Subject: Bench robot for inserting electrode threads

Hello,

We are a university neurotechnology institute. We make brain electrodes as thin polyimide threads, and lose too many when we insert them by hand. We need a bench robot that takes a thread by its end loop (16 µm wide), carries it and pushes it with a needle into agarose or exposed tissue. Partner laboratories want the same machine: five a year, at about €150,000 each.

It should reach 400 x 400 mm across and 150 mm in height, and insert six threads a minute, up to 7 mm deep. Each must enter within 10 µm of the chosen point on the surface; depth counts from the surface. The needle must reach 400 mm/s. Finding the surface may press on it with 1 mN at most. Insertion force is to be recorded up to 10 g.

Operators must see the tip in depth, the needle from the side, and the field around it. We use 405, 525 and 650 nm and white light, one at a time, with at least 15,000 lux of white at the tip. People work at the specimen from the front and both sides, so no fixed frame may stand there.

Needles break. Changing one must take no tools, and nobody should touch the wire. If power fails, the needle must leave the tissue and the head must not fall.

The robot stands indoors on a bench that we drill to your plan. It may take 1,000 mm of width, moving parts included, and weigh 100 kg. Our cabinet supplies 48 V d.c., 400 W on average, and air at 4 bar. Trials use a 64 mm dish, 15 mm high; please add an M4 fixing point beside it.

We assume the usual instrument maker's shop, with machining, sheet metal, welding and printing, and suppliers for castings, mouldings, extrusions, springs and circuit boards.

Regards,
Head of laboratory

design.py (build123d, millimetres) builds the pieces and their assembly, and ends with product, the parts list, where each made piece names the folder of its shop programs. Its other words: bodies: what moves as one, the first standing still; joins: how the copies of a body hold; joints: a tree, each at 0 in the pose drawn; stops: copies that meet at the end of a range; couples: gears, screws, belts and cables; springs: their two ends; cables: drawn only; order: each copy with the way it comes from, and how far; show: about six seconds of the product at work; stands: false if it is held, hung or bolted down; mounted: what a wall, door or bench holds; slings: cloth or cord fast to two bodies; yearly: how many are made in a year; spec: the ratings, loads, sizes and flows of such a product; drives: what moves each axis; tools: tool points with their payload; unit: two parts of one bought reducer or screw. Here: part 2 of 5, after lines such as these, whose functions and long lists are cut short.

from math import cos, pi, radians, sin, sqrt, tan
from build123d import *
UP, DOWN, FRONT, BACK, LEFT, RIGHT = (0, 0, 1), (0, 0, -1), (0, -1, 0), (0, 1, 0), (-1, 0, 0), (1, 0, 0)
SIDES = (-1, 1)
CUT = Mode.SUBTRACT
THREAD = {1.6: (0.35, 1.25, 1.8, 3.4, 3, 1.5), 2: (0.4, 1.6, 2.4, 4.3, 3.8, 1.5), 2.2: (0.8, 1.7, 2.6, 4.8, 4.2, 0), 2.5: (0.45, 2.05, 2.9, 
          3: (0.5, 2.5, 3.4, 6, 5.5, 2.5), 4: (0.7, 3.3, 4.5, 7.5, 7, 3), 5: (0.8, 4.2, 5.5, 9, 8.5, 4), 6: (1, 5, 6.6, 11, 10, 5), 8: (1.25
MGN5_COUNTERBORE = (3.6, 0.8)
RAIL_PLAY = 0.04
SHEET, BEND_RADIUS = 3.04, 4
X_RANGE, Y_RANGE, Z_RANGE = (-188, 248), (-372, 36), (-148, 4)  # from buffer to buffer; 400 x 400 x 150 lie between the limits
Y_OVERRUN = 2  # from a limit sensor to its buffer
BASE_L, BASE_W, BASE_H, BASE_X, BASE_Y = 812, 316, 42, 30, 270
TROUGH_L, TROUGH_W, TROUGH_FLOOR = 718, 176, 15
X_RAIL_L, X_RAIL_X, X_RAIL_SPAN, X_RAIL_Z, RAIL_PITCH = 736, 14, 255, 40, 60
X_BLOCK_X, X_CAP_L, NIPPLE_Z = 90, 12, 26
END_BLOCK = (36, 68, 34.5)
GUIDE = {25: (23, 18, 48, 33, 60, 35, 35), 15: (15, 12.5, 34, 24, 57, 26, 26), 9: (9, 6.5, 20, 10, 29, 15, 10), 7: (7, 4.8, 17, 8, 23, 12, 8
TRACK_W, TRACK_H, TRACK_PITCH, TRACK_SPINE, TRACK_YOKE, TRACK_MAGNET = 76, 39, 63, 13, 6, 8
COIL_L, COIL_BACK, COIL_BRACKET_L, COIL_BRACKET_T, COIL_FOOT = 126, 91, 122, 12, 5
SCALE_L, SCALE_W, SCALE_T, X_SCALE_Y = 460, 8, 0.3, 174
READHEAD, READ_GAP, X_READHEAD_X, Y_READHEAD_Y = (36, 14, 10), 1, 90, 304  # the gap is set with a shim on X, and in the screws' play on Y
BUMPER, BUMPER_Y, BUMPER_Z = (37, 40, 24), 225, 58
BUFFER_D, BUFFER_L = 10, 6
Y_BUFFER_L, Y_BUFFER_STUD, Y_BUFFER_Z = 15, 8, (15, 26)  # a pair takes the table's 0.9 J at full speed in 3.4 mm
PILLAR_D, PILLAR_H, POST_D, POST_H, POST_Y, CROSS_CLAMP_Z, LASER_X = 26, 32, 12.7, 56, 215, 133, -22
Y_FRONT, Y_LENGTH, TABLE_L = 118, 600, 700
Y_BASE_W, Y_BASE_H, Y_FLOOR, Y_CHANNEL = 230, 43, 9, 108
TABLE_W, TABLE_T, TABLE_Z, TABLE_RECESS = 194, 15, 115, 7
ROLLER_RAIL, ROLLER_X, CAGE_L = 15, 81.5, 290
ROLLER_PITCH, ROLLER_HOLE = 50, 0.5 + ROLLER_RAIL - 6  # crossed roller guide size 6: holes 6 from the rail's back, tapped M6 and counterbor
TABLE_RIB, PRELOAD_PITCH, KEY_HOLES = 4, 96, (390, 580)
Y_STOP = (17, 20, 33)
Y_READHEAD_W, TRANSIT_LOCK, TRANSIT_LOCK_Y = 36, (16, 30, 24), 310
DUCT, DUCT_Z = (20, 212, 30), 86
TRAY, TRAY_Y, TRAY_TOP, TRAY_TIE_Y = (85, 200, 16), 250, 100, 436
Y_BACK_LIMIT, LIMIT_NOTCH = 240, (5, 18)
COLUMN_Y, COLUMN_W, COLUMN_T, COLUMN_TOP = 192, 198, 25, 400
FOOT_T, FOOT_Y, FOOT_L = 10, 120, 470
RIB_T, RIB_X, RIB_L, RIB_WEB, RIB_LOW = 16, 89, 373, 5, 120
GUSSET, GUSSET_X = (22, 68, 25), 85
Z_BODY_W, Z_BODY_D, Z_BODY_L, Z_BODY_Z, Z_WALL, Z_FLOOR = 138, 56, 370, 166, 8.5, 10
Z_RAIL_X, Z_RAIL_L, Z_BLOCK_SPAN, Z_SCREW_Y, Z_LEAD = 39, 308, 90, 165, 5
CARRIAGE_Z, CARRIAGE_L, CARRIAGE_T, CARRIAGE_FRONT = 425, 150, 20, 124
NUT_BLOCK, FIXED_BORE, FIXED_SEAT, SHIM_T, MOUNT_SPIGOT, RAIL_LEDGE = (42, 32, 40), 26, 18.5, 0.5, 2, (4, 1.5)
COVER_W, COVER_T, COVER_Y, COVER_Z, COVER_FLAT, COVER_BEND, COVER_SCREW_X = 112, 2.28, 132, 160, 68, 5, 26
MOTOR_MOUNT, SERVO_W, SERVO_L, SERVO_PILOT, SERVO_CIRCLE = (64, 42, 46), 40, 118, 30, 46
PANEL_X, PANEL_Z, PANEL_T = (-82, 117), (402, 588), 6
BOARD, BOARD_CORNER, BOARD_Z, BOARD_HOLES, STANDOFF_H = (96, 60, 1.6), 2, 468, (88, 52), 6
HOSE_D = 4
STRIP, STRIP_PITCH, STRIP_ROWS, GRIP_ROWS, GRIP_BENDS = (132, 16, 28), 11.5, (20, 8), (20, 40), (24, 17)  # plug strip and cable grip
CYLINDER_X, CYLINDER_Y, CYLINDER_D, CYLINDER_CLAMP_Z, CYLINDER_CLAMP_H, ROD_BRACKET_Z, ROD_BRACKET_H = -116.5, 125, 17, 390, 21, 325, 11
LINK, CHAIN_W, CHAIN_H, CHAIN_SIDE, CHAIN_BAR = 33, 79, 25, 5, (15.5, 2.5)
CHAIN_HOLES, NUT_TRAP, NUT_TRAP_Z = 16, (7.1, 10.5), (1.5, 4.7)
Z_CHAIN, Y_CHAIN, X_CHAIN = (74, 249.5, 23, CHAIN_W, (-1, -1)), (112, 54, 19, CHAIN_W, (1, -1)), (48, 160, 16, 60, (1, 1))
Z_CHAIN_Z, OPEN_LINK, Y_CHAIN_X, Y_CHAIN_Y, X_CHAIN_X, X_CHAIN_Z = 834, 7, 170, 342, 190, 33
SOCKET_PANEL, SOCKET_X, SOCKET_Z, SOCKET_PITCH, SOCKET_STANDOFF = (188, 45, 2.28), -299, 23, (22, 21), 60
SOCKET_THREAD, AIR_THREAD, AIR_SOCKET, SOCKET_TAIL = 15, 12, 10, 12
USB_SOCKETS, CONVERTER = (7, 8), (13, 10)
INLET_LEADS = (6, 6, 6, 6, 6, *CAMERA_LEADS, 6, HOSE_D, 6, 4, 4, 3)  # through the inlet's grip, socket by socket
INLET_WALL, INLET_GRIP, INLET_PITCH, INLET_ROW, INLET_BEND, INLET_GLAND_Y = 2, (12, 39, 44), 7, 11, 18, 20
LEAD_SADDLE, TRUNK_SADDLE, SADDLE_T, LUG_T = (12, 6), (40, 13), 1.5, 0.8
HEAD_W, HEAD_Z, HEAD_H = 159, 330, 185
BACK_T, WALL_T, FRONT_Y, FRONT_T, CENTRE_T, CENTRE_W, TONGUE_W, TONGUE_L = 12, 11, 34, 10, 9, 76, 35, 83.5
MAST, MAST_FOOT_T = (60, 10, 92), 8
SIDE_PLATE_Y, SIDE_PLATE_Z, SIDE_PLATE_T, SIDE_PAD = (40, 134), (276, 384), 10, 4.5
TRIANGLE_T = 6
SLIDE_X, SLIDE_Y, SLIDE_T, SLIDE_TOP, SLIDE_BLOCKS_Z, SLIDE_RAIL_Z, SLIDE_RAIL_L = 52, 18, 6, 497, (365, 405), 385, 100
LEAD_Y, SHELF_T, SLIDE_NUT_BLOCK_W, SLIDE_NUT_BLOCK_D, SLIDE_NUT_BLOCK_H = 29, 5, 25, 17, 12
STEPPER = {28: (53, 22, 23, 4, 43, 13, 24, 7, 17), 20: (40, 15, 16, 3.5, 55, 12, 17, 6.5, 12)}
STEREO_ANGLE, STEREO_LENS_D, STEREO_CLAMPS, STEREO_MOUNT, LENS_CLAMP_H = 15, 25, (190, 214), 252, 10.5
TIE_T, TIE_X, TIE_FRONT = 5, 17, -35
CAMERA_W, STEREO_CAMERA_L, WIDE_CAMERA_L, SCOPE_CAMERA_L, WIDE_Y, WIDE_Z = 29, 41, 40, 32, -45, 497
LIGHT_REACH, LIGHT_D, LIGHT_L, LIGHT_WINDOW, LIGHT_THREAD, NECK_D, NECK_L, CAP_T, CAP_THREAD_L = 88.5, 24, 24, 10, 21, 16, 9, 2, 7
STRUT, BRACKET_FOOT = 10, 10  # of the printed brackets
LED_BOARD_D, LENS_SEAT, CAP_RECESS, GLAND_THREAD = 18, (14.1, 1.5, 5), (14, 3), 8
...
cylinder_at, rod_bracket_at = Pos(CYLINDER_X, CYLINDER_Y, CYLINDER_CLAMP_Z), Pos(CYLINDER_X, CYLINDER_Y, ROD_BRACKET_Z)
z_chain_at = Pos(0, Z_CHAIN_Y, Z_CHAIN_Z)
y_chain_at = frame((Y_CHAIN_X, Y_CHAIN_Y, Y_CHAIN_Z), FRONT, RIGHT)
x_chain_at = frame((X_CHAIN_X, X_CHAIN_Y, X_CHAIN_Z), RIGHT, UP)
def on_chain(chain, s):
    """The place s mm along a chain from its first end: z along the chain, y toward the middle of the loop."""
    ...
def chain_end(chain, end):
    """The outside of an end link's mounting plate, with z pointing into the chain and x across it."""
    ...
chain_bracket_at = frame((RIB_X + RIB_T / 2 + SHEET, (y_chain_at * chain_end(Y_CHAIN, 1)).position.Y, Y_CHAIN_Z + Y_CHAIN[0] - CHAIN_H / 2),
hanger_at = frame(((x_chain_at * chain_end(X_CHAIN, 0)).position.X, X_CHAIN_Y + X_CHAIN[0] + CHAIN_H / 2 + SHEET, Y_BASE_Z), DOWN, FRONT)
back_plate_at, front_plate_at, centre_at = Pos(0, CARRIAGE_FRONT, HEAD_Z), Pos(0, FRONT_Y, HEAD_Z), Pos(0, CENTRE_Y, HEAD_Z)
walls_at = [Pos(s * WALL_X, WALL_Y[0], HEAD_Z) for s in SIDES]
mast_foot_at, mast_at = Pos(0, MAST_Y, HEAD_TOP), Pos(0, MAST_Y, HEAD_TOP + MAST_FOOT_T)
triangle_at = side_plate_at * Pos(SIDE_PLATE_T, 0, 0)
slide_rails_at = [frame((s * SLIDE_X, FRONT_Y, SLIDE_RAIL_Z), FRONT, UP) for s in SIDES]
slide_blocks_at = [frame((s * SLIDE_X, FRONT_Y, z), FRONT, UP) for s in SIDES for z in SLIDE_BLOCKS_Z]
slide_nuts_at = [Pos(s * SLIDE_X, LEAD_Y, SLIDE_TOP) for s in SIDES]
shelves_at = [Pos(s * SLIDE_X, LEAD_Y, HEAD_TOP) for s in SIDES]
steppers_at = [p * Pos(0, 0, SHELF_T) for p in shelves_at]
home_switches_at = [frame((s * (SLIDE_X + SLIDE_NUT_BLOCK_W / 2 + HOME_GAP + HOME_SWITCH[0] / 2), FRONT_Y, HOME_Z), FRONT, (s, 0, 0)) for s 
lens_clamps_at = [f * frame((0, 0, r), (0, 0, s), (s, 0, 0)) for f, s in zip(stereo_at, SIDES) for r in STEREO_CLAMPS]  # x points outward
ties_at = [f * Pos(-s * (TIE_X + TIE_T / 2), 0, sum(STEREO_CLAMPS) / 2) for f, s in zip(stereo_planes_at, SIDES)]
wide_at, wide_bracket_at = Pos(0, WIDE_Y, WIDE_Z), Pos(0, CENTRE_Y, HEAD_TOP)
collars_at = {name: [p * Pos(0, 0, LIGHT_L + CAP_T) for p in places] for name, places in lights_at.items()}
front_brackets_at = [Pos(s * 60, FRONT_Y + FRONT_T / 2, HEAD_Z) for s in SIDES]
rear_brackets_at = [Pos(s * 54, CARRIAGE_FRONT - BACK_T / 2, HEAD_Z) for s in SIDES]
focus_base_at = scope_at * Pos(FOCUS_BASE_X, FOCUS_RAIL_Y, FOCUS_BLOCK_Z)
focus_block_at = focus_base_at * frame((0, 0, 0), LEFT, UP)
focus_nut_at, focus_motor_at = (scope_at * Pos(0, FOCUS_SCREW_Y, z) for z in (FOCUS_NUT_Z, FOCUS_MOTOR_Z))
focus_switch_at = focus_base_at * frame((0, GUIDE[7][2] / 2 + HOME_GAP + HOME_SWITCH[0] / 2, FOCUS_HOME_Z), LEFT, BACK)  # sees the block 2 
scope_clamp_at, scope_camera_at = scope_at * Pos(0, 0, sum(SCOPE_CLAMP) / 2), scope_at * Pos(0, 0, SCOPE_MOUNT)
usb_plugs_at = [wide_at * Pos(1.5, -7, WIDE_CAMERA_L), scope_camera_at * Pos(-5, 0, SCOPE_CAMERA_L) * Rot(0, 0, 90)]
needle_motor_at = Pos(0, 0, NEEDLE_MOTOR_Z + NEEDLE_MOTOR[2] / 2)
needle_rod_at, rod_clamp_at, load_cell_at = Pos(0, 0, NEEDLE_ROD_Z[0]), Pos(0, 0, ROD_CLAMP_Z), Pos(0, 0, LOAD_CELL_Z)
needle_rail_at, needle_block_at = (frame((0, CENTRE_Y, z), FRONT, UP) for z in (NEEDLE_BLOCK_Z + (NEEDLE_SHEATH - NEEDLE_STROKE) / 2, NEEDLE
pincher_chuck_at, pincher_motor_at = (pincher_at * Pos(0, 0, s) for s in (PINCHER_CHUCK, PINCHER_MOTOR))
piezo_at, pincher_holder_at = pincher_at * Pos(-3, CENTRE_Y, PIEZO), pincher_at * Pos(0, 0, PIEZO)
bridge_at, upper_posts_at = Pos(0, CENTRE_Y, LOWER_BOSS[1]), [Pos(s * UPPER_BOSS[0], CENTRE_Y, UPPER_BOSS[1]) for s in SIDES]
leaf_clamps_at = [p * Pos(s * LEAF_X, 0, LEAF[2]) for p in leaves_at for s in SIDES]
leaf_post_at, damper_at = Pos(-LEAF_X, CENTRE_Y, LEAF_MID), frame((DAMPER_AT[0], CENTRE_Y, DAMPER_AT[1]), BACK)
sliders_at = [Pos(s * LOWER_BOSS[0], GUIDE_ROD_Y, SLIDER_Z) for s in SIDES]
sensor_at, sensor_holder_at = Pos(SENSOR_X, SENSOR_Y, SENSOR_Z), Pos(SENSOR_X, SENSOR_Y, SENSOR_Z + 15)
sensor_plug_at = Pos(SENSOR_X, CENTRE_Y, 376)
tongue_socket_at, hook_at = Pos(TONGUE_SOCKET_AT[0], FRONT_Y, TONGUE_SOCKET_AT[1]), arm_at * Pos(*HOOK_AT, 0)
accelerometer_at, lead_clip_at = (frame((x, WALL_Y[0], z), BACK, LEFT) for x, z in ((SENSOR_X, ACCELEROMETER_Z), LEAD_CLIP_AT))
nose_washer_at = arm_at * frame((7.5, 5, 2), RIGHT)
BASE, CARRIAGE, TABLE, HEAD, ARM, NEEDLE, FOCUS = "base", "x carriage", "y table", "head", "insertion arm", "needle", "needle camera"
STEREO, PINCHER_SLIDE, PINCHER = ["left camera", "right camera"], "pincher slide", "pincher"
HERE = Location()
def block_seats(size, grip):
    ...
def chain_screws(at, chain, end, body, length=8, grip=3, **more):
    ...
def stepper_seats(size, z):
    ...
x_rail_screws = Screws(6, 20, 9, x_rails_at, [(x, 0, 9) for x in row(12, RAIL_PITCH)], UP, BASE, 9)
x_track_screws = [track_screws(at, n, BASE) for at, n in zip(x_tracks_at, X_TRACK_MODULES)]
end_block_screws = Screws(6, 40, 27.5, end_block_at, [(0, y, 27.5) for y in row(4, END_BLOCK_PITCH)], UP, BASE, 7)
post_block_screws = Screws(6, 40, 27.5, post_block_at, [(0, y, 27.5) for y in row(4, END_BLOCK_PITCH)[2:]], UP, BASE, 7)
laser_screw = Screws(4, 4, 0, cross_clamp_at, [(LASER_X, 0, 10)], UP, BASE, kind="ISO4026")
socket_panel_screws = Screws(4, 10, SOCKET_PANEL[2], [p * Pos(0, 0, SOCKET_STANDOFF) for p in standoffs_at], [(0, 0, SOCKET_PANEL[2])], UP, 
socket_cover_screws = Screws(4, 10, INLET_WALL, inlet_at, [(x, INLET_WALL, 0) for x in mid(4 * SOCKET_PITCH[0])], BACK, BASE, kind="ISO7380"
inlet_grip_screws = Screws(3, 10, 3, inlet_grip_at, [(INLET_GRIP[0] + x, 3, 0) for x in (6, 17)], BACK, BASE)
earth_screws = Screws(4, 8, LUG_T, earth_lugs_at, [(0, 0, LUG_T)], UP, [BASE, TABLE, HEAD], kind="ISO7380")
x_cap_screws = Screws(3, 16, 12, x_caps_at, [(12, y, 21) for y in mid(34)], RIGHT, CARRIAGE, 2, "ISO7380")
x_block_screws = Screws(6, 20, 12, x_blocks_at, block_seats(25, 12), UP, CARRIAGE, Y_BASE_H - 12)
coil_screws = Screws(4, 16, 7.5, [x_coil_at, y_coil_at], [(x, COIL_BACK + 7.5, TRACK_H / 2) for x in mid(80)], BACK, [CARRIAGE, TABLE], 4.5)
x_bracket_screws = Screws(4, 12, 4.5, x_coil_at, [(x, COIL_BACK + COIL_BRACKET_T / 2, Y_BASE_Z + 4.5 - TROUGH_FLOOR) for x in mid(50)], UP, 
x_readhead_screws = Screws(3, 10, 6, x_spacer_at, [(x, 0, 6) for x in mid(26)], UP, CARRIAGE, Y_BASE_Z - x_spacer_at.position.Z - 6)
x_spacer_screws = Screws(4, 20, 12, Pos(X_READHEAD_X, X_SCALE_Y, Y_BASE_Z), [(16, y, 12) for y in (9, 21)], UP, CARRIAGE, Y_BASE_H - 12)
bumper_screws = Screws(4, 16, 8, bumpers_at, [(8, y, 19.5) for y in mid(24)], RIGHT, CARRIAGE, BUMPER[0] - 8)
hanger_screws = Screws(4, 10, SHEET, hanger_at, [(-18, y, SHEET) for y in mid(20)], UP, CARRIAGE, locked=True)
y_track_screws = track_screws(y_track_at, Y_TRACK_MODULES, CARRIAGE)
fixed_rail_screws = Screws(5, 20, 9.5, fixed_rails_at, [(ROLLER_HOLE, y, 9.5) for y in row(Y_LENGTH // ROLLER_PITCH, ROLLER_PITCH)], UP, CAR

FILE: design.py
preload_screws = Screws(4, 16, 0, fixed_rails_at[0], [(0.5 + ROLLER_RAIL + 16, y, 8) for y in row(6, PRELOAD_PITCH)], RIGHT, CARRIAGE, kind="ISO4026", locked=True)
lead_saddle_screws = Screws(3, 6, SADDLE_T, lead_saddles_at, [(x, 0, SADDLE_T) for x in mid(LEAD_SADDLE[0] + 11)], UP, CARRIAGE, kind="ISO7380")
trunk_saddle_screws = Screws(3, 6, SADDLE_T, trunk_saddle_at, [(x, 0, SADDLE_T) for x in mid(TRUNK_SADDLE[0] + 11)], UP, CARRIAGE, kind="ISO7380")
y_stop_screws = Screws(4, 12, 4.5, y_stops_at, [(0, y, -4.5) for y in mid(10)], DOWN, CARRIAGE, Y_FLOOR - 4.5)
duct_screws = Screws(4, 25, DUCT[0] - 4.5, duct_at, [(4.5 - DUCT[0], y, 5.5) for y in (22, DUCT[1] - 22)], LEFT, CARRIAGE, 4.5)
tray_screws = Screws(5, 16, 8, tray_at, [(8, y, -10.5) for y in (30, 85, 140)], RIGHT, CARRIAGE)
y_readhead_screws = Screws(3, 16, READHEAD[2], y_readhead_at, [(x, 0, READHEAD[2]) for x in mid(26)], UP, CARRIAGE)
transit_lock_screws = Screws(4, 25, 18, transit_lock_at, [(0, y, 18) for y in mid(19)], UP, CARRIAGE, TRANSIT_LOCK[2] - 18)
y_limit_screws = Screws(3, 16, 10, y_limits_at, [(0, y, 10) for y in mid(14)], UP, CARRIAGE)
moving_rail_screws = Screws(6, 20, 8.5, moving_rails_at, [(-ROLLER_HOLE, y, ROLLER_RAIL + 8.5) for y in row(TABLE_L // ROLLER_PITCH, ROLLER_PITCH)], UP, TABLE, 6.5)
rail_end_screws = [Screws(6, 8, 0, fixed_rails_at, [(8.5, e * Y_LENGTH / 2, 8)], (0, e, 0), CARRIAGE, kind="ISO7045") for e in SIDES]
y_bracket_screws = Screws(4, 12, 3.5, HERE, [(Y_STOP_X, y, TABLE_TOP - 4.5) for y in mid(50, Y_COIL_Y)], UP, TABLE, 4.5)
foot_screws = Screws(6, 16, 3.5, foot_at, [(s * 60, y, 3.5) for s in SIDES for y in row(5, 100, 230)], UP, TABLE, 6.5)
upright_screws = Screws(6, 16, 3.5, upright_at, [(x, COLUMN_T / 2, -3.5) for x in row(4, 50)], DOWN, TABLE, 6.5)
rib_foot_screws = Screws(6, 16, 3.5, ribs_at, [(0, y, -3.5) for y in row(4, 100, 186)], DOWN, TABLE, 6.5)
rib_front_screws = Screws(6, 20, 8, ribs_at, [(0, -8, z) for z in row(3, 40, 205)], FRONT, TABLE, COLUMN_T - 8)
gusset_screws = Screws(5, 12, 4.5, gussets_at, [(0, y, -4.5) for y in (-24, -9)], DOWN, TABLE, 5.5)
chain_bracket_screws = Screws(4, 12, SHEET, chain_bracket_at, [(0, y, 65) for y in mid(20)], LEFT, TABLE, locked=True)
z_body_screws = Screws(6, 16, 3.5, z_body_at, [(s * 16, -3.5, z) for s in SIDES for z in row(3, 60, 104)], FRONT, TABLE, 6.5)
z_rail_screws = Screws(4, 16, 7.2, z_rails_at, [(x, 0, 7.2) for x in row(5, RAIL_PITCH)], UP, TABLE, 5.3)
z_end_screws = Screws(5, 16, 4.5, [lower_block_at, upper_block_at], [(x, COLUMN_Y - Z_SCREW_Y - 5.5, -14) for x in row(4, 34) if abs(x) > 20], BACK, TABLE, 5.5)
motor_mount_screws = Screws(4, 25, 16, upper_block_at, [(x, y, 16) for x in mid(52) for y in mid(22)], UP, TABLE, MOTOR_MOUNT[2] - 16)
servo_screws = Screws(4, 12, 5, servo_at * Rot(0, 0, 45), [(x, 0, 5) for x in mid(SERVO_CIRCLE)], UP, TABLE)
cap_screws = Screws(4, 16, 6, cap_at, [(x, -32, COVER_Z - Z_BODY_Z - 6) for x in mid(80)], DOWN, TABLE, 14)
cover_screws = Screws(4, 10, COVER_T, HERE, [(s * COVER_SCREW_X, COVER_Y, z) for s in SIDES for z in (COVER_Z + 7, UPPER_STOP + 6)], FRONT, TABLE, kind="ISO7380")
panel_screws = Screws(4, 16, PANEL_T, panel_at, [(s * (Z_BODY_W - Z_WALL) / 2, PANEL_T, z) for s in SIDES for z in (18, 100)], BACK, TABLE)
board_screws = Screws(3, 12, STANDOFF_H + BOARD[2], board_at, [(x, y, BOARD[2]) for x, y in board_holes], UP, TABLE)
board_box_screws = Screws(3, 8, 3, board_box_at, [(x, 0, 3) for x in mid(BOARD[0] + 22)], UP, TABLE)
plug_strip_screws = Screws(3, 8, 3, plug_strip_at, [(x, 0, 3) for x in mid(STRIP[0] + 10)], UP, TABLE)
cable_grip_screws = Screws(3, 8, 3, cable_grip_at, [(x, 0, 3) for x in mid(86)], UP, TABLE)
cylinder_clamp_screws = Screws(5, 20, 12, cylinder_at, [(-Z_BODY_W / 2 - CYLINDER_X - 12, y, CYLINDER_CLAMP_H / 2) for y in (36.5, 48)], LEFT, TABLE)
cylinder_pinch = Screws(4, 16, 8.5, cylinder_at, [(-8, 14, CYLINDER_CLAMP_H / 2)], LEFT, TABLE)
x_chain_screws = [Screws(4, 10, SHEET + NUT_TRAP_Z[0], x_chain_at * chain_end(X_CHAIN, 0), [(0, y, -SHEET) for y in mid(CHAIN_HOLES)], DOWN, CARRIAGE, kind="ISO7380"), chain_screws(x_chain_at, X_CHAIN, 1, BASE, 12)]
y_chain_screws = [chain_screws(y_chain_at, Y_CHAIN, 0, CARRIAGE, kind="ISO7380"), chain_screws(y_chain_at, Y_CHAIN, 1, TABLE, 12, 3 + SHEET)]
chain_nuts_at = [p * frame((0, 0, -s.grip), DOWN) for s in (x_chain_screws[0], y_chain_screws[1]) for p in s.places]
z_chain_screws = [chain_screws(z_chain_at, Z_CHAIN, 0, HEAD, 12), chain_screws(z_chain_at, Z_CHAIN, 1, TABLE)]
z_block_screws = Screws(4, 20, 15, z_blocks_at, block_seats(15, 15), UP, HEAD, CARRIAGE_T - 15)
nut_block_screws = Screws(4, 16, 6.5, nut_block_at, [(x, -NUT_BLOCK[1] / 2 - 6.5, z) for x in mid(33) for z in (-34, -22)], FRONT, HEAD, 4.5)
ball_nut_screws = Screws(4, 16, 8, nut_block_at, [(16 * cos(radians(a)), 16 * sin(radians(a)), 8) for a in (30, 150, 210, 330)], UP, HEAD)
back_plate_screws = Screws(5, 16, 6.5, carriage_at, [(s * 63.5, CARRIAGE_FRONT - CARRIAGE_Y - 6.5, z) for s in SIDES for z in row(3, 60)], FRONT, HEAD, 5.5)
wall_back_screws = Screws(5, 16, 6.5, walls_at, [(0, WALL_Y[1] - WALL_Y[0] + 6.5, z) for z in row(3, 55, 105)], BACK, HEAD, 5.5)
wall_front_screws = Screws(5, 12, 4.5, walls_at, [(0, -4.5, z) for z in (30, 130)], FRONT, HEAD, 5.5)
mast_foot_screws = Screws(4, 16, MAST_FOOT_T, walls_at, [(0, MAST_Y - WALL_Y[0] + y, HEAD_H + MAST_FOOT_T) for y in (5, 19)], UP, HEAD)
mast_screws = Screws(4, 16, MAST_FOOT_T, mast_foot_at, [(x, MAST[1] / 2, 0) for x in mid(40)], DOWN, HEAD)
side_plate_screws = Screws(5, 20, 9, walls_at[0], [(-WALL_T / 2 - 9, y, z) for y, z in ((20, 15), (40, 42))], LEFT, HEAD, 5.5)
rod_bracket_screws = Screws(4, 16, SIDE_PLATE_T, rod_bracket_at, [(SIDE_PLATE_X + SIDE_PLATE_T - CYLINDER_X, y, ROD_BRACKET_H / 2) for y in mid(9)], RIGHT, HEAD)
triangle_screws = Screws(3, 12, 6.5, triangle_at, [(-6.5, TRIANGLE_T / 2 + 1, z) for z in (5, 14)], LEFT, HEAD, 3.5)

scope_mount_screws = Screws(4, 20, WALL_T, walls_at[1], [(-WALL_T / 2, 57, z) for z in (7, 25)], LEFT, HEAD)
centre_screws = Screws(3, 12, 5.7, centre_at, [(0, 3.3, 74), (0, 3.3, 150), (-28, 3.3, 10), (28, 3.3, 10)], FRONT, HEAD, 3.3)
slide_rail_screws = Screws(3, 8, 3, slide_rails_at, [(x, 0, 3) for x in row(5, 20)], UP, HEAD, 3.5)
shelf_screws = Screws(3, 12, SHELF_T, shelves_at, [[(-s * 18.5, 0.5, SHELF_T), (s * 18.5, 10, SHELF_T)] for s in SIDES], UP, HEAD)
stepper_screws = Screws(2.5, 6, 2.3, steppers_at, stepper_seats(28, -2.3), DOWN, HEAD, 2.7)
home_screws = Screws(2, 8, 3.8, home_switches_at, [(0, y, 3.8) for y in mid(8)], UP, HEAD, 2.2)
slide_block_screws = Screws(3, 5, 2.4, slide_blocks_at, block_seats(9, 2.4), UP, [b for b in STEREO for _ in SLIDE_BLOCKS_Z], 3.6, locked=True)  # the block's threads are only 3 deep
slide_nut_block_screws = Screws(2, 20, SLIDE_NUT_BLOCK_D, slide_nuts_at, [(x, SLIDE_Y + SLIDE_T + SLIDE_NUT_BLOCK_D - LEAD_Y, -9.3) for x in mid(17)], BACK, STEREO)
slide_nut_screws = Screws(2, 8, 4, slide_nuts_at, [(x, 0, 4) for x in mid(STEPPER[28][8])], UP, STEREO)
tie_screws = Screws(2.5, 10, 3.3, ties_at, [(0, SLIDE_Y + 3.3, z) for z in mid(11)], BACK, STEREO, 2.7)
lens_clamp_screws = Screws(3, 10, TIE_T, lens_clamps_at, [(-TIE_X - TIE_T, y, 0) for y in mid(23)], LEFT, [b for b in STEREO for _ in STEREO_CLAMPS])
lens_pinch = Screws(3, 16, 9.5, lens_clamps_at, [(19.5, -9, 0)], FRONT, [b for b in STEREO for _ in STEREO_CLAMPS])
wide_bracket_screws = Screws(3, 12, SHELF_T, wide_bracket_at, [(x, CENTRE_T / 2, SHELF_T) for x in mid(40)], UP, HEAD)
wide_screws = Screws(3, 8, 5, wide_at, [(x, CAMERA_W / 2 + 5, 9) for x in mid(16)], BACK, HEAD)
usb_screws = [Screws(2, 20, 16, p, [(x, 0, 16) for x in mid(18)], UP, body) for p, body in zip(usb_plugs_at, (HEAD, FOCUS))]
front_bracket_screws = Screws(3, 16, BRACKET_FOOT, front_brackets_at, [(x, 0, -BRACKET_FOOT) for x in mid(10)], DOWN, HEAD)
rear_bracket_screws = Screws(3, 16, BRACKET_FOOT, rear_brackets_at, [(x, 0, -BRACKET_FOOT) for x in mid(22)], DOWN, HEAD)
collar_pinch = {name: [Screws(2.2, 9.5, 5, p, [(12, 4.5 * s * turn, NECK_L / 2)], (0, s * turn, 0), HEAD, 8, "TAPPING") for p, s in zip(collars_at[name], SIDES)]
                for name, turn in (("inner", -1), ("outer", 1), ("rear", 1))}
focus_base_screws = Screws(3, 10, 2.7, focus_base_at, [(3.3, y, 27) for y in mid(9)], LEFT, HEAD, 3.3)
focus_rail_screws = Screws(2, 6, 2.5, focus_block_at, [(x, 0, 2.5) for x in row(3, 15)], UP, HEAD, 2.3)
focus_switch_screws = Screws(2, 8, 3.8, focus_switch_at, [(0, y, 3.8) for y in mid(8)], UP, HEAD, 2.2)
focus_plate_screws = Screws(2.5, 10, 3.3, focus_motor_at, [(FOCUS_BASE_X + 3.3, y, -3) for y in mid(9)], RIGHT, HEAD, 2.7)
focus_motor_screws = Screws(2, 6, 3.8, focus_motor_at, stepper_seats(20, -3.8), DOWN, HEAD, 2.2)
focus_block_screws = Screws(2, 10, 8, focus_block_at, block_seats(7, 8), UP, FOCUS, 14)
focus_nut_screws = Screws(2, 8, 4, focus_nut_at, [(x, 0, 4) for x in mid(STEPPER[20][8])], UP, FOCUS)
scope_clamp_screws = Screws(3, 10, 6.7, scope_clamp_at, [(x, 17 + 6.7, z) for x, z in ((-7.5, -5), (5.5, 5))], BACK, FOCUS, 3.3)
scope_pinch = Screws(3, 16, 8.5, scope_clamp_at, [(-20, 8, z) for z in mid(10)], BACK, FOCUS, 4)
needle_rail_screws = Screws(2, 6, NEEDLE_RAIL_GRIP, needle_rail_at, [(x, 0, NEEDLE_RAIL_GRIP) for x in row(3, 15)], UP, HEAD, MGN5_COUNTERBORE[1], "JCIS", counterbore=MGN5_COUNTERBORE[0])
needle_motor_screws = Screws(1.6, 10, 8, needle_motor_at, [(0, NEEDLE_MOTOR[1] / 2 + 8, z) for z in mid(22)], BACK, HEAD, CENTRE_Y - NEEDLE_MOTOR[1] / 2 - 8)
needle_bracket_screws = Screws(3, 12, 5.7, needle_motor_at, [(0, CENTRE_Y + 5.7, z) for z in mid(9)], BACK, HEAD, 3.3)
rod_clamp_screws = Screws(2, 10, 8.6, needle_block_at, block_seats(5, 8.6), UP, NEEDLE, locked=True)  # the block's threads are only 1.5 deep
rod_screw = Screws(2, 12, 7, rod_clamp_at, [(0, 0, 7)], UP, NEEDLE, locked=True)
piezo_screws = Screws(2, 10, 6.8, piezo_at, [(0, 6.8, z) for z in mid(21)], BACK, HEAD, 2.2)
pincher_holder_screws = Screws(2, 6, 3.5, piezo_at, [(-3.3, -12, z) for z in mid(8)], FRONT, PINCHER_SLIDE)
pincher_set_screw = Screws(1.6, 2, 0, pincher_chuck_at, [(0, -FERRULE_D / 2 - 2, 8)], FRONT, PINCHER, kind="ISO4026")
bridge_screws = Screws(3, 20, BOSS_L - 4, bridge_at, [(s * LOWER_BOSS[0], 4 - BOSS_L, 0) for s in SIDES], FRONT, HEAD, 4)
post_screws = Screws(3, 20, BOSS_L - 4, upper_posts_at, [(0, 4 - BOSS_L, 0)], FRONT, HEAD, 4)
leaf_screws = Screws(1.6, 4, LEAF[2] + LEAF_CLAMP_T, leaf_clamps_at, [(0, 0, LEAF_CLAMP_T)], UP, [HEAD, ARM] * 2)
leaf_post_screw = Screws(2, 10, 6.8, leaf_post_at, [(0, 6.8, 0)], BACK, HEAD, 2.2)
slider_screws = [Screws(2, 16, 11.5, p, [(s * 5.5, 4, z) for z in (2.5, 7)], (s, 0, 0), ARM) for p, s in zip(sliders_at, SIDES)]
nose_screw = Screws(2, 6, NOSE_WASHER[2], nose_washer_at, [(0, 0, NOSE_WASHER[2])], UP, ARM)
accelerometer_screws = Screws(2, 8, 3.8, accelerometer_at, [(x, 0, 3.8) for x in mid(ACCELEROMETER[0] - 6)], UP, HEAD, ACCELEROMETER[2] - 3.8)
lead_clip_screw = Screws(3, 6, SADDLE_T, lead_clip_at, [(6, 0, SADDLE_T)], UP, HEAD, kind="ISO7380")
sensor_holder_screws = Screws(2, 12, 6.8, sensor_holder_at, [(x, CENTRE_Y - SENSOR_Y + 6.8, 3.5) for x in mid(9.5)], BACK, HEAD, 2.2)
sensor_set_screw = Screws(3, 12, 0, sensor_holder_at, [(0, SENSOR_D / 2 + 12, 3.5)], BACK, HEAD, kind="ISO4026")
sensor_plug_screws = Screws(2, 10, 6.8, sensor_plug_at, [(0, 6.8, z) for z in mid(12)], BACK, HEAD, 2.2)
tongue_socket_screw = Screws(2, 16, TONGUE_SOCKET[1], tongue_socket_at, [(3, TONGUE_SOCKET[1], 0)], BACK, HEAD)

# Dowels, from the X blocks to the needle and to each close-up camera
x_block_pins = Dowels(5, 16, 10, x_blocks_at[2:], [(0, GUIDE[25][2] / 2 + 2.5, GUIDE[25][3])], DOWN, CARRIAGE, "Y base-1")  # the rear blocks bear against them, which squares Y to X
foot_pins = Dowels(5, 16, 8, foot_at, [(60, y, 0) for y in (180, 380)], UP, TABLE, "Y table-1")
upright_pins = Dowels(5, 16, 8, upright_at, [(x, COLUMN_T / 2, 0) for x in mid(100)], DOWN, TABLE, "Column upright-1")
z_body_pins = Dowels(5, 16, 8, z_body_at, [(0, 0, z) for z in (50, 210)], FRONT, TABLE, "Column upright-1")
back_plate_pins = Dowels(4, 16, 8, back_plate_at, [(s * 63.5, 0, CARRIAGE_Z + 30 - HEAD_Z) for s in SIDES], FRONT, HEAD, "Z carriage-1")
wall_back_pins = Dowels(3, 12, 6, walls_at, [(0, WALL_Y[1] - WALL_Y[0], 75)], BACK, HEAD, ["Head wall-1", "Head wall-2"])
centre_pins = Dowels(3, 12, 8, front_plate_at, [(0, 0, z) for z in (90, 165)], FRONT, HEAD, "Head front plate-1")
tie_pins = Dowels(2.5, 6, 3, ties_at, [(0, SLIDE_Y, z) for z in mid(29)], BACK, STEREO, ["Tie plate-1", "Tie plate-2"])
scope_mount_pins = Dowels(3, 12, 6, walls_at[1], [(WALL_T / 2, 51, z) for z in (12.5, 31)], LEFT, HEAD, "Needle camera mount-1")
focus_base_pins = Dowels(2.5, 6, 3, focus_base_at, [(FOCUS_BASE_T, y, z) for y, z in ((-4, 34), (4, 14))], LEFT, HEAD, "Needle camera mount-1")
bridge_pins = Dowels(2.5, 8, 4.5, bridge_at, [(x, 0, 0) for x in mid(9)], FRONT, HEAD, "Centre plate-1")
leaf_post_pins = Dowels(2.5, 8, 4.5, leaf_post_at, [(0, 0, z) for z in mid(13)], FRONT, HEAD, "Centre plate-1")


# ======================================================================== Guides, motors and chains (bought)
def rail_section(size, play=0):
    width, height = GUIDE[size][:2]
    half, waist = width / 2 + play, 0.39 * width + play
    side = [(half, -play), (half, 0.25 * height + play), (waist, 0.38 * height + play), (waist, 0.62 * height - play), (half, 0.75 * height - play), (half, 0.92 * height + play), (half - 0.08 * height, height + play)]
    return side + [(-y, z) for y, z in reversed(side)]


def make_rail(size, length, at, pattern):
    with BuildPart() as part:
        prism(rail_section(size), mid(length), "x")
        clear(at, pattern, k=0)
    return part.part


def make_guide_block(size, at, pattern, depth):
    _, height, width, top, length = GUIDE[size][:5]
    with BuildPart() as part:
        block(mid(length), mid(width), (0.33 * height, top), 0.02 * width, "x")
        prism(rail_section(size, RAIL_PLAY), mid(length), "x", CUT)
        tap(at, pattern, through=depth, k=0)
        for k in (0, 1) if size == 25 else ():
            tap(at, x_cap_screws, through=6, k=k)
    return part.part


def make_x_block_cap():
    """Ball return cap with its wiper and the plugs of its side grease ports."""
    _, height, width, top = GUIDE[25][:4]
    with BuildPart() as part:
        block((0, X_CAP_L), mid(width - 1), (0.33 * height, top - 0.6), 2, "x")
        block((X_CAP_L, X_CAP_L + 2), mid(width - 3), (0.4 * height, top - 1.5), 2, "x")
        for s in SIDES:
            rod(7, (s * (width / 2 - 1), s * (width / 2 + 1)), (X_CAP_L / 2 + 1, top - 5), "y")
            rod(3, (s * (width / 2 - 0.5), s * (width / 2 + 1)), (X_CAP_L / 2 + 1, top - 5), "y", CUT, sides=6)
            block((X_CAP_L - 5, X_CAP_L + 1), (s * (width / 2 - 2), s * (width / 2 + 0.3)), (9, 19), 1.5, "y")
        prism(rail_section(25, 0.1), (0, X_CAP_L + 2), "x", CUT)
        rod(6, (X_CAP_L - 4, X_CAP_L + 2), (0, NIPPLE_Z), "x", CUT)
        clear(x_caps_at[0], x_cap_screws, k=0)
    return part.part


def make_grease_nipple():
    with BuildPart() as part:
        rod(7, (0, 3), sides=6)
        turned([(0, -5), (6, -5), (6, 3), (4, 3), (3.5, 5), (6, 7), (6, 8), (3.5, 10), (0, 10)])
    return part.part


def make_magnet_track(modules, at, pattern):
    """U-channel track: two steel yokes, a spine, and two rows of magnets."""
    with BuildPart() as part:
        length = mid(modules * TRACK_PITCH - 0.4)
        block(length, (0, TRACK_W), (0, TRACK_H), 0.6, "x")
        block(length, (TRACK_SPINE, TRACK_W), (TRACK_YOKE + TRACK_MAGNET, TRACK_H - TRACK_YOKE - TRACK_MAGNET), mode=CUT)
        for y in ((TRACK_SPINE, 25), (TRACK_W - 1, TRACK_W)):
            block(length, y, (TRACK_YOKE, TRACK_H - TRACK_YOKE), mode=CUT)
        for x in (mid(2, e) for e in length):
            block(x, (TRACK_SPINE, TRACK_W), (TRACK_YOKE, TRACK_H - TRACK_YOKE), mode=CUT)
        clear(at, pattern)
    return part.part


def make_motor_coil():
    with BuildPart() as part:
        block(mid(COIL_L), (TRACK_W + 1, COIL_BACK), (COIL_FOOT, TRACK_H - COIL_FOOT), 1, "x")
        block(mid(COIL_L), (18, TRACK_W + 1), mid(9, TRACK_H / 2))
        tap(x_coil_at, coil_screws, through=10, k=0)
    return part.part


def make_scale():
    with BuildPart() as part:
        block(mid(SCALE_L), mid(SCALE_W), (0, SCALE_T))
    return part.part


def make_x_readhead():
    with BuildPart() as part:
        block(mid(READHEAD[0]), mid(READHEAD[1]), (0, READHEAD[2]), 1.5)
        tap(x_readhead_at, x_readhead_screws, through=6)
    return part.part


def make_y_readhead():
    """Its housing reaches out over the duct, and has the set-up lamp in front."""
    long, narrow, high = READHEAD
    with BuildPart() as part:
        block(mid(long), mid(narrow), (0, high), 1.5)
        block(mid(long), (-narrow / 2, Y_READHEAD_W - narrow / 2), (0.5, high), 1.5)
        rod(3, (-long / 2 - 1, -long / 2), (Y_READHEAD_W - narrow, 2.5), "x")
        clear(y_readhead_at, y_readhead_screws)
    return part.part


def make_limit_sensor():
    with BuildPart() as part:
        block(mid(14), mid(22), (0, 10), 1.5)
        rod(3, (-12, -11), (-3, 6), "y")
        clear(y_limits_at[0], y_limit_screws, k=0)
    return part.part


def make_home_switch():
    with BuildPart() as part:
        block(mid(HOME_SWITCH[0]), mid(HOME_SWITCH[1]), (0, HOME_SWITCH[2]), 1)
        clear(home_switches_at[0], home_screws, k=0)
    return part.part


def make_fixed_roller_rail():
    """The outer rail, on the Y base."""
    with BuildPart() as part:
        block((0.5, 0.5 + ROLLER_RAIL), mid(Y_LENGTH), (0, ROLLER_RAIL), 0.5, "y")
        prism([(0.5, 8 - 2.9), (-2.4, 8), (0.5, 8 + 2.9)], mid(CAGE_L), "y")
        clear(fixed_rails_at[0], fixed_rail_screws, k=0)
        tap(fixed_rails_at[0], *rail_end_screws, through=10, k=0)
    return part.part


def make_moving_roller_rail():
    """The inner rail; it bears against a rib under the table."""
    with BuildPart() as part:
        block((-0.5 - ROLLER_RAIL, -0.5), mid(TABLE_L), (0, ROLLER_RAIL), 0.5, "y")
        prism([(-0.5, 7 - 1.95), (-2.45, 7), (-0.5, 7 + 1.95)], mid(TABLE_L), "y", CUT)
        tap(moving_rails_at[0], moving_rail_screws, through=ROLLER_RAIL, k=0)
    return part.part


def make_y_buffer():
    with BuildPart() as part:
        turned([(0, -Y_BUFFER_STUD), (4, -Y_BUFFER_STUD), (4, 0), (BUFFER_D, 0), (BUFFER_D, Y_BUFFER_L - 1), (BUFFER_D - 2, Y_BUFFER_L), (0, Y_BUFFER_L)])
    return part.part


def make_buffer():
    with BuildPart() as part:
        turned([(0, 0), (BUFFER_D, 0), (BUFFER_D, BUFFER_L - 1), (BUFFER_D - 2, BUFFER_L), (0, BUFFER_L)])
    return part.part

def make_chain(chain, open_link=None, nut_traps=False):
    """Cable chain: side plates and crossbars link by link, and a mounting plate in each end link; the first may have nut traps, for screws from outside the loop."""
    radius, first, links, width, _ = chain
    last, half, (bar, thin) = links * LINK - first - pi * radius, CHAIN_H / 2, CHAIN_BAR
    plate = [(-half, 4 - LINK / 2), (-half, LINK / 2 - 6), (0, LINK / 2 + 1), (half, LINK / 2 - 9), (half, 7 - LINK / 2), (0, 6 - LINK / 2)]
    with BuildPart() as link:
        for s in SIDES:
            prism(plate, (s * (width / 2 - CHAIN_SIDE / 2), s * width / 2), "x")
    with BuildPart() as crossbar:
        block(mid(width - 1), (0, thin), mid(bar), 0.8, "x")
        for z in mid(7):  # for the screwdriver that opens it
            block(mid(2.5, width / 2 - 12), (0, thin), mid(2.5, z), mode=CUT)
    with BuildPart() as end_plate:
        block(mid(width - 2 * CHAIN_SIDE + 1), mid(LINK - 4), (0, 3))
        for y in mid(CHAIN_HOLES):
            rod(THREAD[4][2], (0, 3), (0, y), mode=CUT)
    with BuildPart() as part:
        for s in SIDES:
            with BuildSketch(Plane.YZ.offset(s * (width / 2 - CHAIN_SIDE))) as band:
                Circle(radius + half - 1)
                Circle(radius - half + 1, mode=CUT)
                Rectangle(4 * radius, 2 * radius, align=(Align.CENTER, Align.MAX), mode=CUT)
                for y, run in ((-radius, first), (radius, last)):
                    with Locations((y, 0)):
                        Rectangle(CHAIN_H - 2, run, align=(Align.CENTER, Align.MAX))
            extrude(band.sketch, amount=s * (CHAIN_SIDE / 2 + 0.5))
        places = [on_chain(chain, (k + 0.5) * LINK) for k in range(links)]
        add([link.part.moved(p) for p in places])
        add([crossbar.part.moved(p * Pos(0, y, 0)) for k, p in enumerate(places[1:-1], 1) for y in (-half, half - thin)[k == open_link:]])
        add([end_plate.part.moved(chain_end(chain, end)) for end in (0, 1)])
        for y in mid(CHAIN_HOLES) if nut_traps else ():
            rod(NUT_TRAP[1], NUT_TRAP_Z, (0, y), at=chain_end(chain, 0))
            rod(NUT_TRAP[0], NUT_TRAP_Z, (0, y), mode=CUT, at=chain_end(chain, 0), sides=6)
        block(mid(2 * width), mid(2 * radius + CHAIN_H), mid(2 * links * LINK), mode=Mode.INTERSECT)
    return part.part


def make_panel_socket(converter=False):
    """Push-pull socket of size 2B: its plug is 15 across and has no nut to turn. That of an optical USB cable has the converter in its tail."""
    tail = -SOCKET_PANEL[2] - SOCKET_TAIL
    with BuildPart() as part:
        shaft(tail, (SOCKET_THREAD, 0), (18, 1.8))
        if converter:
            rod(CONVERTER[0], (tail - CONVERTER[1], tail))
        rod(12, (-8, 1.8), mode=CUT)
    return part.part


def make_air_bulkhead():
    tail = -SOCKET_PANEL[2] - SOCKET_TAIL
    with BuildPart() as part:
        shaft(tail, (9, -10), (AIR_THREAD, 0), (9, 11))
        rod(14, (0, 4), sides=6)
        rod(HOSE_D, (tail, 11), mode=CUT)
    return part.part


def make_standoff():
    with BuildPart() as part:
        rod(7, (0, SOCKET_STANDOFF), sides=6)
        rod(4, (-8, 0))
        rod(4, (SOCKET_STANDOFF - 10, SOCKET_STANDOFF), mode=CUT)
    return part.part


def make_saddle(span, high):
    side = [(span / 2 + 9, 0), (span / 2 + 9, SADDLE_T), (span / 2 + SADDLE_T, SADDLE_T), (span / 2 + SADDLE_T, high + SADDLE_T, 3)]
    with BuildPart() as part:
        prism(side + [(-c[0], *c[1:]) for c in reversed(side)], mid(8), "y")
        block(mid(span), mid(8), (-3, high), 1.5, "y", CUT)
        for x in mid(span + 11):
            rod(THREAD[3][2], (0, SADDLE_T), (x, 0), mode=CUT)
    return part.part


def make_earth_lug():
    with BuildPart() as part:
        rod(8, (0, LUG_T))
        block((0, 10), mid(3), (0, LUG_T))
        rod(4, (7, 14), (0, 2.1), "x")
        rod(4.3, (0, LUG_T), mode=CUT)
    return part.part


def make_nylon_insert_nut():
    """ISO 10511 M4."""
    with BuildPart() as part:
        rod(7, (0, 3.2), sides=6)
        turned([(0, 3.2), (6.6, 3.2), (6.6, 4.4), (5.6, 5), (0, 5)])
        rod(4, (0, 5), mode=CUT)
    return part.part


def make_thin_nut(d, across, high):
    with BuildPart() as part:
        rod(across, (0, high), sides=6)
        rod(d, (0, high), mode=CUT)
    return part.part


def make_ring(inside, outside, high):
    with BuildPart() as part:
        rod(outside, (0, high))
        rod(inside, (0, high), mode=CUT)
    return part.part


def make_pin(d, length):
    with BuildPart() as part:
        turned([(0, 0), (0.8 * d, 0), (d, 0.1 * d), (d, length - 0.1 * d), (0.8 * d, length), (0, length)])
    return part.part


def make_magnet(d, length):
    with BuildPart() as part:
        rod(d, (0, length))
        chamfer(part.edges().filter_by(GeomType.CIRCLE), 0.15)
    return part.part


def make_ball(d):
    with BuildPart() as part:
        Sphere(d / 2)
    return part.part


# ======================================================================== X stage
X_RAIL_GROOVES = [mid(GUIDE[25][0] + 0.2, y + 0.1) for y in row(2, X_RAIL_SPAN)]


def make_x_base():
    """Each rail is clamped against the front edge of its groove while its screws are tightened."""
    with BuildPart() as part:
        block(mid(BASE_L), mid(BASE_W), (0, BASE_H), 3)
        for y in X_RAIL_GROOVES:
            block(mid(BASE_L), y, (X_RAIL_Z, BASE_H), mode=CUT)
        block(mid(TROUGH_L), mid(TROUGH_W), (TROUGH_FLOOR, BASE_H), 10, mode=CUT)
        cut_holes([Pos(x, y, TROUGH_FLOOR) for x in row(3, 330) for y in mid(144)], [(0, 0), (9, 0), (9, -TROUGH_FLOOR), (0, -TROUGH_FLOOR)])  # M8 to the bench
        tap(base_at, x_rail_screws, *x_track_screws, end_block_screws, post_block_screws, x_chain_screws[1], socket_cover_screws, inlet_grip_screws)
        tap(base_at, earth_screws, k=0)
        cut_holes(within(base_at, standoffs_at), tapped_hole(4, 0, 9.5))
    return part.part


def make_end_block(with_post=False):
    with BuildPart() as part:
        block(mid(END_BLOCK[0]), mid(END_BLOCK[1]), (0, END_BLOCK[2]), 1)
        if with_post:
            clear(post_block_at, post_block_screws)
            cut_holes(within(post_block_at, [pillar_at]), tapped_hole(6, 0, 12))
        else:
            clear(end_block_at, end_block_screws)
    return part.part


def make_post_block():
    return make_end_block(True)


def make_coil_bracket(top, at, pattern, k):
    """Hangs a linear motor's coil from the plate above it."""
    with BuildPart() as part:
        block(mid(COIL_BRACKET_L), (COIL_BACK, COIL_BACK + COIL_BRACKET_T), (COIL_FOOT, top), 2, "y")
        clear(at, coil_screws, k=k)
        tap(at, pattern)
    return part.part


def make_x_coil_bracket():
    return make_coil_bracket(Y_BASE_Z - TROUGH_FLOOR, x_coil_at, x_bracket_screws, 0)


def make_y_coil_bracket():
    return make_coil_bracket(TABLE_Z + TABLE_RECESS - Y_BASE_Z - Y_FLOOR, y_coil_at, y_bracket_screws, 1)


def make_readhead_spacer():
    """Hangs on two screws in the Y base's right wall, and slides out sideways with its readhead."""
    with BuildPart() as part:
        block((-READHEAD[0] / 2, 22), (-READHEAD[1] / 2, 27), (0, Y_BASE_Z - x_spacer_at.position.Z), 2)
        clear(x_spacer_at, x_readhead_screws)
        tap(x_spacer_at, x_spacer_screws)
    return part.part


def make_bumper():
    with BuildPart() as part:
        block((0, BUMPER[0]), mid(BUMPER[1]), (0, BUMPER[2] + 1), 2, "x")
        clear(bumpers_at[0], bumper_screws, k=0)
    return part.part


# Bent angles: width, length of the flat leg (along -x) and of the standing leg (along +z, its inside at x = 0).
HANGER, CHAIN_BRACKET = (36, 26, 60), (40, 104, 75)


def angle(width, flat, standing):
    prism([(-flat, 0), (SHEET, 0, BEND_RADIUS + SHEET), (SHEET, standing), (0, standing), (0, SHEET, BEND_RADIUS), (-flat, SHEET)], mid(width), "y")


def make_socket_panel():
    """Stands behind the base on three standoffs."""
    wide, high, thick = SOCKET_PANEL
    with BuildPart() as part:
        block(mid(wide), mid(high), (0, thick))
        clear(socket_panel_at, socket_panel_screws)
        for k, p in enumerate(within(socket_panel_at, sockets_at)):
            rod((AIR_THREAD if k == AIR_SOCKET else SOCKET_THREAD) + 0.3, (-thick, 0), mode=CUT, at=p)
    return part.part


def make_socket_cover():
    """Shuts the sockets' wiring in between base and panel."""
    wide, high, _ = SOCKET_PANEL
    with BuildPart() as part:
        block(mid(wide), (0, SOCKET_STANDOFF - 0.3), mid(high), 2, "y")
        block(mid(wide - 2 * INLET_WALL), (INLET_WALL, SOCKET_STANDOFF), mid(high - 2 * INLET_WALL), 1, "y", CUT)
        block((wide / 2 - INLET_WALL, wide / 2), (4, INLET_GRIP[1] - 4), mid(INLET_GRIP[2] - 6), 2, "x", CUT)
        rod(GLAND_THREAD + 0.4, (-INLET_WALL, 0), mode=CUT, at=inlet_at.inverse() * inlet_gland_at)
        for place in within(inlet_at, standoffs_at):
            rod(9.5, (0, INLET_WALL), mode=CUT, at=place)
        clear(inlet_at, socket_cover_screws)
    return part.part


def make_inlet_grip():
    """Screwed to the base, it takes the pull of the cables that come from the X chain."""
    thick, deep, high = INLET_GRIP
    with BuildPart() as part:
        block((0, thick), (0, deep), mid(high), 1.5, "x")
        block((0, thick + 23), (0, 3), mid(30), 3, "y")
        for d, centre in zip(INLET_LEADS, INLET_LANES):
            rod(d, (0, thick), centre, "x", CUT)
        clear(inlet_grip_at, inlet_grip_screws)
    return part.part


def make_chain_hanger():
    with BuildPart() as part:
        angle(*HANGER)
        clear(hanger_at, hanger_screws, x_chain_screws[0])
    return part.part


def make_chain_bracket():
    with BuildPart() as part:
        angle(*CHAIN_BRACKET)
        clear(chain_bracket_at, chain_bracket_screws, y_chain_screws[1])
    return part.part


def make_pillar():
    with BuildPart() as part:
        turned([(0, -9), (6, -9), (6, 0), (PILLAR_D, 0), (PILLAR_D, PILLAR_H - 0.5), (PILLAR_D - 1, PILLAR_H), (6, PILLAR_H), (6, PILLAR_H - 12), (0, PILLAR_H - 12)])
    return part.part


def make_post():
    with BuildPart() as part:
        turned([(0, -9), (6, -9), (6, 0), (POST_D, 0), (POST_D, POST_H - 0.5), (POST_D - 1, POST_H), (0, POST_H)])
    return part.part


def make_cross_clamp():
    with BuildPart() as part:
        block((LASER_X - 9, 12), mid(24), (-8, 10), 4)
        turned(bore(POST_D + 0.1, 10, 18), CUT)
        turned(bore(12.1, 12, 24), CUT, frame((LASER_X, 0, 0), FRONT))
        cut_holes([frame(Vector(v) * 12, v) for v in (FRONT, RIGHT)], tapped_hole(6, 0, 8, True))
        tap(cross_clamp_at, laser_screw, through=6)
    return part.part


def make_thumb_screw(d, length):
    with BuildPart() as part:
        turned([(0, 0), (5, 0), (6, 0.5), (6, 7), (d - 2, 7), (d, 8), (d, 6 + length), (d - 2, 7 + length), (0, 7 + length)])
        rod(5, (3 + length, 7 + length), mode=CUT, sides=6)
    return part.part


def make_laser():
    with BuildPart() as part:
        shaft(-22, (12, 16), (14, 30))
        rod(7, (26, 30), mode=CUT)
    return part.part


# ======================================================================== Y stage
def make_y_base():
    """The right rail bears against its wall. Six set screws in the left wall press the left rail onto the rollers, which preloads both sides."""
    seat, inner, outer = TABLE_Z - ROLLER_RAIL - 1 - Y_BASE_Z, ROLLER_X - 1.5 - ROLLER_RAIL, TABLE_W / 2 + 1
    with BuildPart() as part:
        block(mid(Y_BASE_W), (0, Y_LENGTH), (0, Y_BASE_H), 1)
        block(mid(2 * outer), (0, Y_LENGTH), (seat + ROLLER_RAIL - 1, Y_BASE_H), mode=CUT)
        block(mid(2 * inner), (0, Y_LENGTH), (TABLE_Z - TABLE_RIB - 1 - Y_BASE_Z, Y_BASE_H), mode=CUT)
        block(mid(Y_CHANNEL), (0, Y_LENGTH), (Y_FLOOR, Y_BASE_H), mode=CUT)
        for x in ((-outer, -inner), (inner, ROLLER_X + 0.5 + ROLLER_RAIL)):
            block(x, (0, Y_LENGTH), (seat, Y_BASE_H), mode=CUT)
        clear(y_base_at, x_block_screws, x_bracket_screws, x_spacer_screws, y_stop_screws)
        tap(y_base_at, y_track_screws, through=Y_FLOOR)
        tap(y_base_at, fixed_rail_screws, bumper_screws, hanger_screws, duct_screws, tray_screws, y_readhead_screws, y_limit_screws, transit_lock_screws, lead_saddle_screws, trunk_saddle_screws)
        cut_holes([frame((-Y_BASE_W / 2, p.position.Y, p.position.Z), LEFT) for p in within(y_base_at, preload_screws.places)], tapped_hole(4, 0, Y_BASE_W / 2 - outer, True))
        for k in (0, 1):
            pressed(y_base_at, x_block_pins, k=k)
    return part.part


Y_COIL_WAY, TABLE_RIB_SPAN = (-33, Y_COIL_Y - 78), 2 * (ROLLER_X - 0.5 - ROLLER_RAIL)


def make_y_table():
    notch = Y_BACK_LIMIT - Y_RANGE[1] + Y_OVERRUN - Y_FRONT
    with BuildPart() as part:
        block(mid(TABLE_W), (0, TABLE_L), (0, TABLE_T), 1)
        block(mid(TABLE_RIB_SPAN), (0, TABLE_L), (-TABLE_RIB, 0))
        block(mid(Y_CHANNEL), (0, TABLE_L), (-TABLE_RIB, TABLE_RECESS), mode=CUT)
        for y in KEY_HOLES:  # the left rail's screws are tightened through these once the preload is set
            rod(6.2, (0, TABLE_T), (-ROLLER_X - ROLLER_HOLE, y), mode=CUT)
        block(mid(2 * LIMIT_NOTCH[0], -TABLE_W / 2), (notch - LIMIT_NOTCH[1], notch), (0, TABLE_T), 4, mode=CUT)
        rod(10, (0, TABLE_T), (Y_COIL_WAY[0], Y_COIL_WAY[1] - Y_FRONT), mode=CUT)  # way for the coil's cable
        clear(table_at, moving_rail_screws, y_bracket_screws)
        tap(table_at, foot_screws, through=TABLE_T + TABLE_RIB)
        pressed(table_at, foot_pins)
    return part.part


def make_y_stop():
    """Its two threads go through, so that it serves at either end."""
    with BuildPart() as part:
        block(mid(Y_STOP[0]), mid(Y_STOP[1]), (0, Y_STOP[2]), 1)
        tap(y_stops_at[0], y_stop_screws, k=0)
        cut_holes(within(y_stops_at[0], y_buffers_at[:2]), tapped_hole(4, 0, Y_STOP[1], True))
    return part.part


def make_transit_lock():
    with BuildPart() as part:
        block(mid(TRANSIT_LOCK[0]), mid(TRANSIT_LOCK[1]), (0, TRANSIT_LOCK[2]), 1)
        cut_holes([frame((TRANSIT_LOCK[0] / 2, 0, TABLE_T / 2), RIGHT)], tapped_hole(5, 0, TRANSIT_LOCK[0], True))  # for the nylon screw that holds the table in transport
        clear(transit_lock_at, transit_lock_screws)
    return part.part


def make_cable_duct():
    with BuildPart() as part:
        block((-DUCT[0], 0), (0, DUCT[1]), (0, DUCT[2]), 1, "x")
        prism([(4, 11, 5), (DUCT[1], 11), (DUCT[1], DUCT[2] - 3), (4, DUCT[2] - 3, 5)], (3 - DUCT[0], 0), "x", CUT)
        block((-10, 0), mid(14, Y_BACK_LIMIT + 22 - Y_FRONT), (DUCT[2] - 4, DUCT[2]), mode=CUT)  # lets the rear limit sensor's lead in
        clear(duct_at, duct_screws)
    return part.part


def make_chain_tray():
    with BuildPart() as part:
        block((0, TRAY[0]), (0, TRAY[1]), (-TRAY[2], 0), 1)
        prism([(8, 4, 4), (TRAY[0], 4), (TRAY[0], TRAY[1]), (8, TRAY[1])], (-TRAY[2], -5), mode=CUT)
        for x in mid(60, Y_CHAIN_X - Y_BASE_W / 2 - 4):  # for the tie round the trunk cables
            rod(4.5, (-5, 0), (x, TRAY_TIE_Y - TRAY_Y), mode=CUT)
        clear(tray_at, tray_screws)
        tap(tray_at, y_chain_screws[0], through=5)
    return part.part


# ======================================================================== Column
def make_column_foot():
    with BuildPart() as part:
        block(mid(TABLE_W), (0, FOOT_L), (0, FOOT_T), 3)
        block(mid(96), (115, FOOT_L - 20), (0, FOOT_T), 12, mode=CUT)
        clear(foot_at, foot_screws, upright_screws, rib_foot_screws, gusset_screws)
        slipped(foot_at, foot_pins, FOOT_T)
        slipped(foot_at, upright_pins, FOOT_T)
    return part.part


def make_column_upright():
    high = COLUMN_TOP - FOOT_TOP
    with BuildPart() as part:
        block(mid(COLUMN_W), (0, COLUMN_T), (0, high), 2, "y")
        for s in SIDES:
            block((s * 28, s * 76), (8, COLUMN_T), (25, high - 12), 10, "y", CUT)
        clear(upright_at, rib_front_screws)
        tap(upright_at, upright_screws, z_body_screws)
        pressed(upright_at, upright_pins, jig=True)
        pressed(upright_at, z_body_pins)
    return part.part


def make_column_rib():
    high, r = COLUMN_TOP - FOOT_TOP, 8
    pockets = [[(20, 212, r), (20, 246, r), (58, 246, r), (134, 212, r)], [(20, 140, r), (20, 204, r), (152, 204, r), (240, 164, r), (240, 140, r)],
               [(20, 34, r), (20, 130, r), (290, 130, r), (306, 108, r)], [(42, 22, r), (RIB_L - 12, 22, r), (RIB_L - 12, 104, r)]]
    with BuildPart() as part:
        prism([(0, 0), (RIB_L, 0), (RIB_L, RIB_LOW, 10), (63, high, 10), (0, high)], mid(RIB_T), "x")
        for s in SIDES:
            for pocket in pockets:
                prism(pocket, (s * RIB_WEB / 2, s * RIB_T / 2), "x", CUT)
        tap(ribs_at[1], rib_foot_screws, rib_front_screws, k=1)
        tap(ribs_at[1], chain_bracket_screws, through=RIB_T)
    return part.part


def make_column_gusset():
    with BuildPart() as part:
        prism([(0, 0), (0, GUSSET[2]), (-6, GUSSET[2], 5), (-GUSSET[1], 3), (-GUSSET[1], 0)], mid(GUSSET[0]), "x")
        tap(gussets_at[0], gusset_screws, k=0)
    return part.part


# ======================================================================== Z stage
def make_z_body():
    with BuildPart() as part:
        block(mid(Z_BODY_W), (-Z_BODY_D, 0), (0, Z_BODY_L))
        block(mid(Z_INSIDE), (-Z_BODY_D, -Z_FLOOR), (0, Z_BODY_L), mode=CUT)
        ledge = Z_RAIL_X - GUIDE[15][0] / 2  # the right rail bears against it, and the left one follows the carriage
        block((ledge - RAIL_LEDGE[0], ledge), (-Z_FLOOR - RAIL_LEDGE[1], -Z_FLOOR), mid(Z_RAIL_L, (LOWER_STOP + UPPER_STOP) / 2 - Z_BODY_Z))
        slipped(z_body_at, z_body_pins, Z_FLOOR)
        clear(z_body_at, z_body_screws, z_end_screws)
        tap(z_body_at, z_rail_screws, through=Z_FLOOR)
        tap(z_body_at, cylinder_clamp_screws, through=Z_WALL)
        tap(z_body_at, panel_screws)
    return part.part


def z_end_block(high):
    """Fits between the Z body's walls, and carries the cover on its nose."""
    half, back, front = Z_INSIDE / 2 - 0.03, Z_FLOOR_Y - Z_SCREW_Y, COVER_BACK - Z_SCREW_Y
    side = [(half, back, 0.6), (half, front + 3.5, 0.6), (COVER_FLAT / 2 - 2, front)]
    prism(side + [(-c[0], *c[1:]) for c in reversed(side)], (-high, 0))


def make_lower_bearing_block():
    high = LOWER_STOP - COVER_Z
    with BuildPart() as part:
        z_end_block(high)
        turned(bore(22, 0, 8), CUT)  # 608 bearing, free to float by 1 mm
        rod(18, (-high, 0), mode=CUT)
        tap(lower_block_at, z_end_screws, cap_screws, cover_screws)
    return part.part
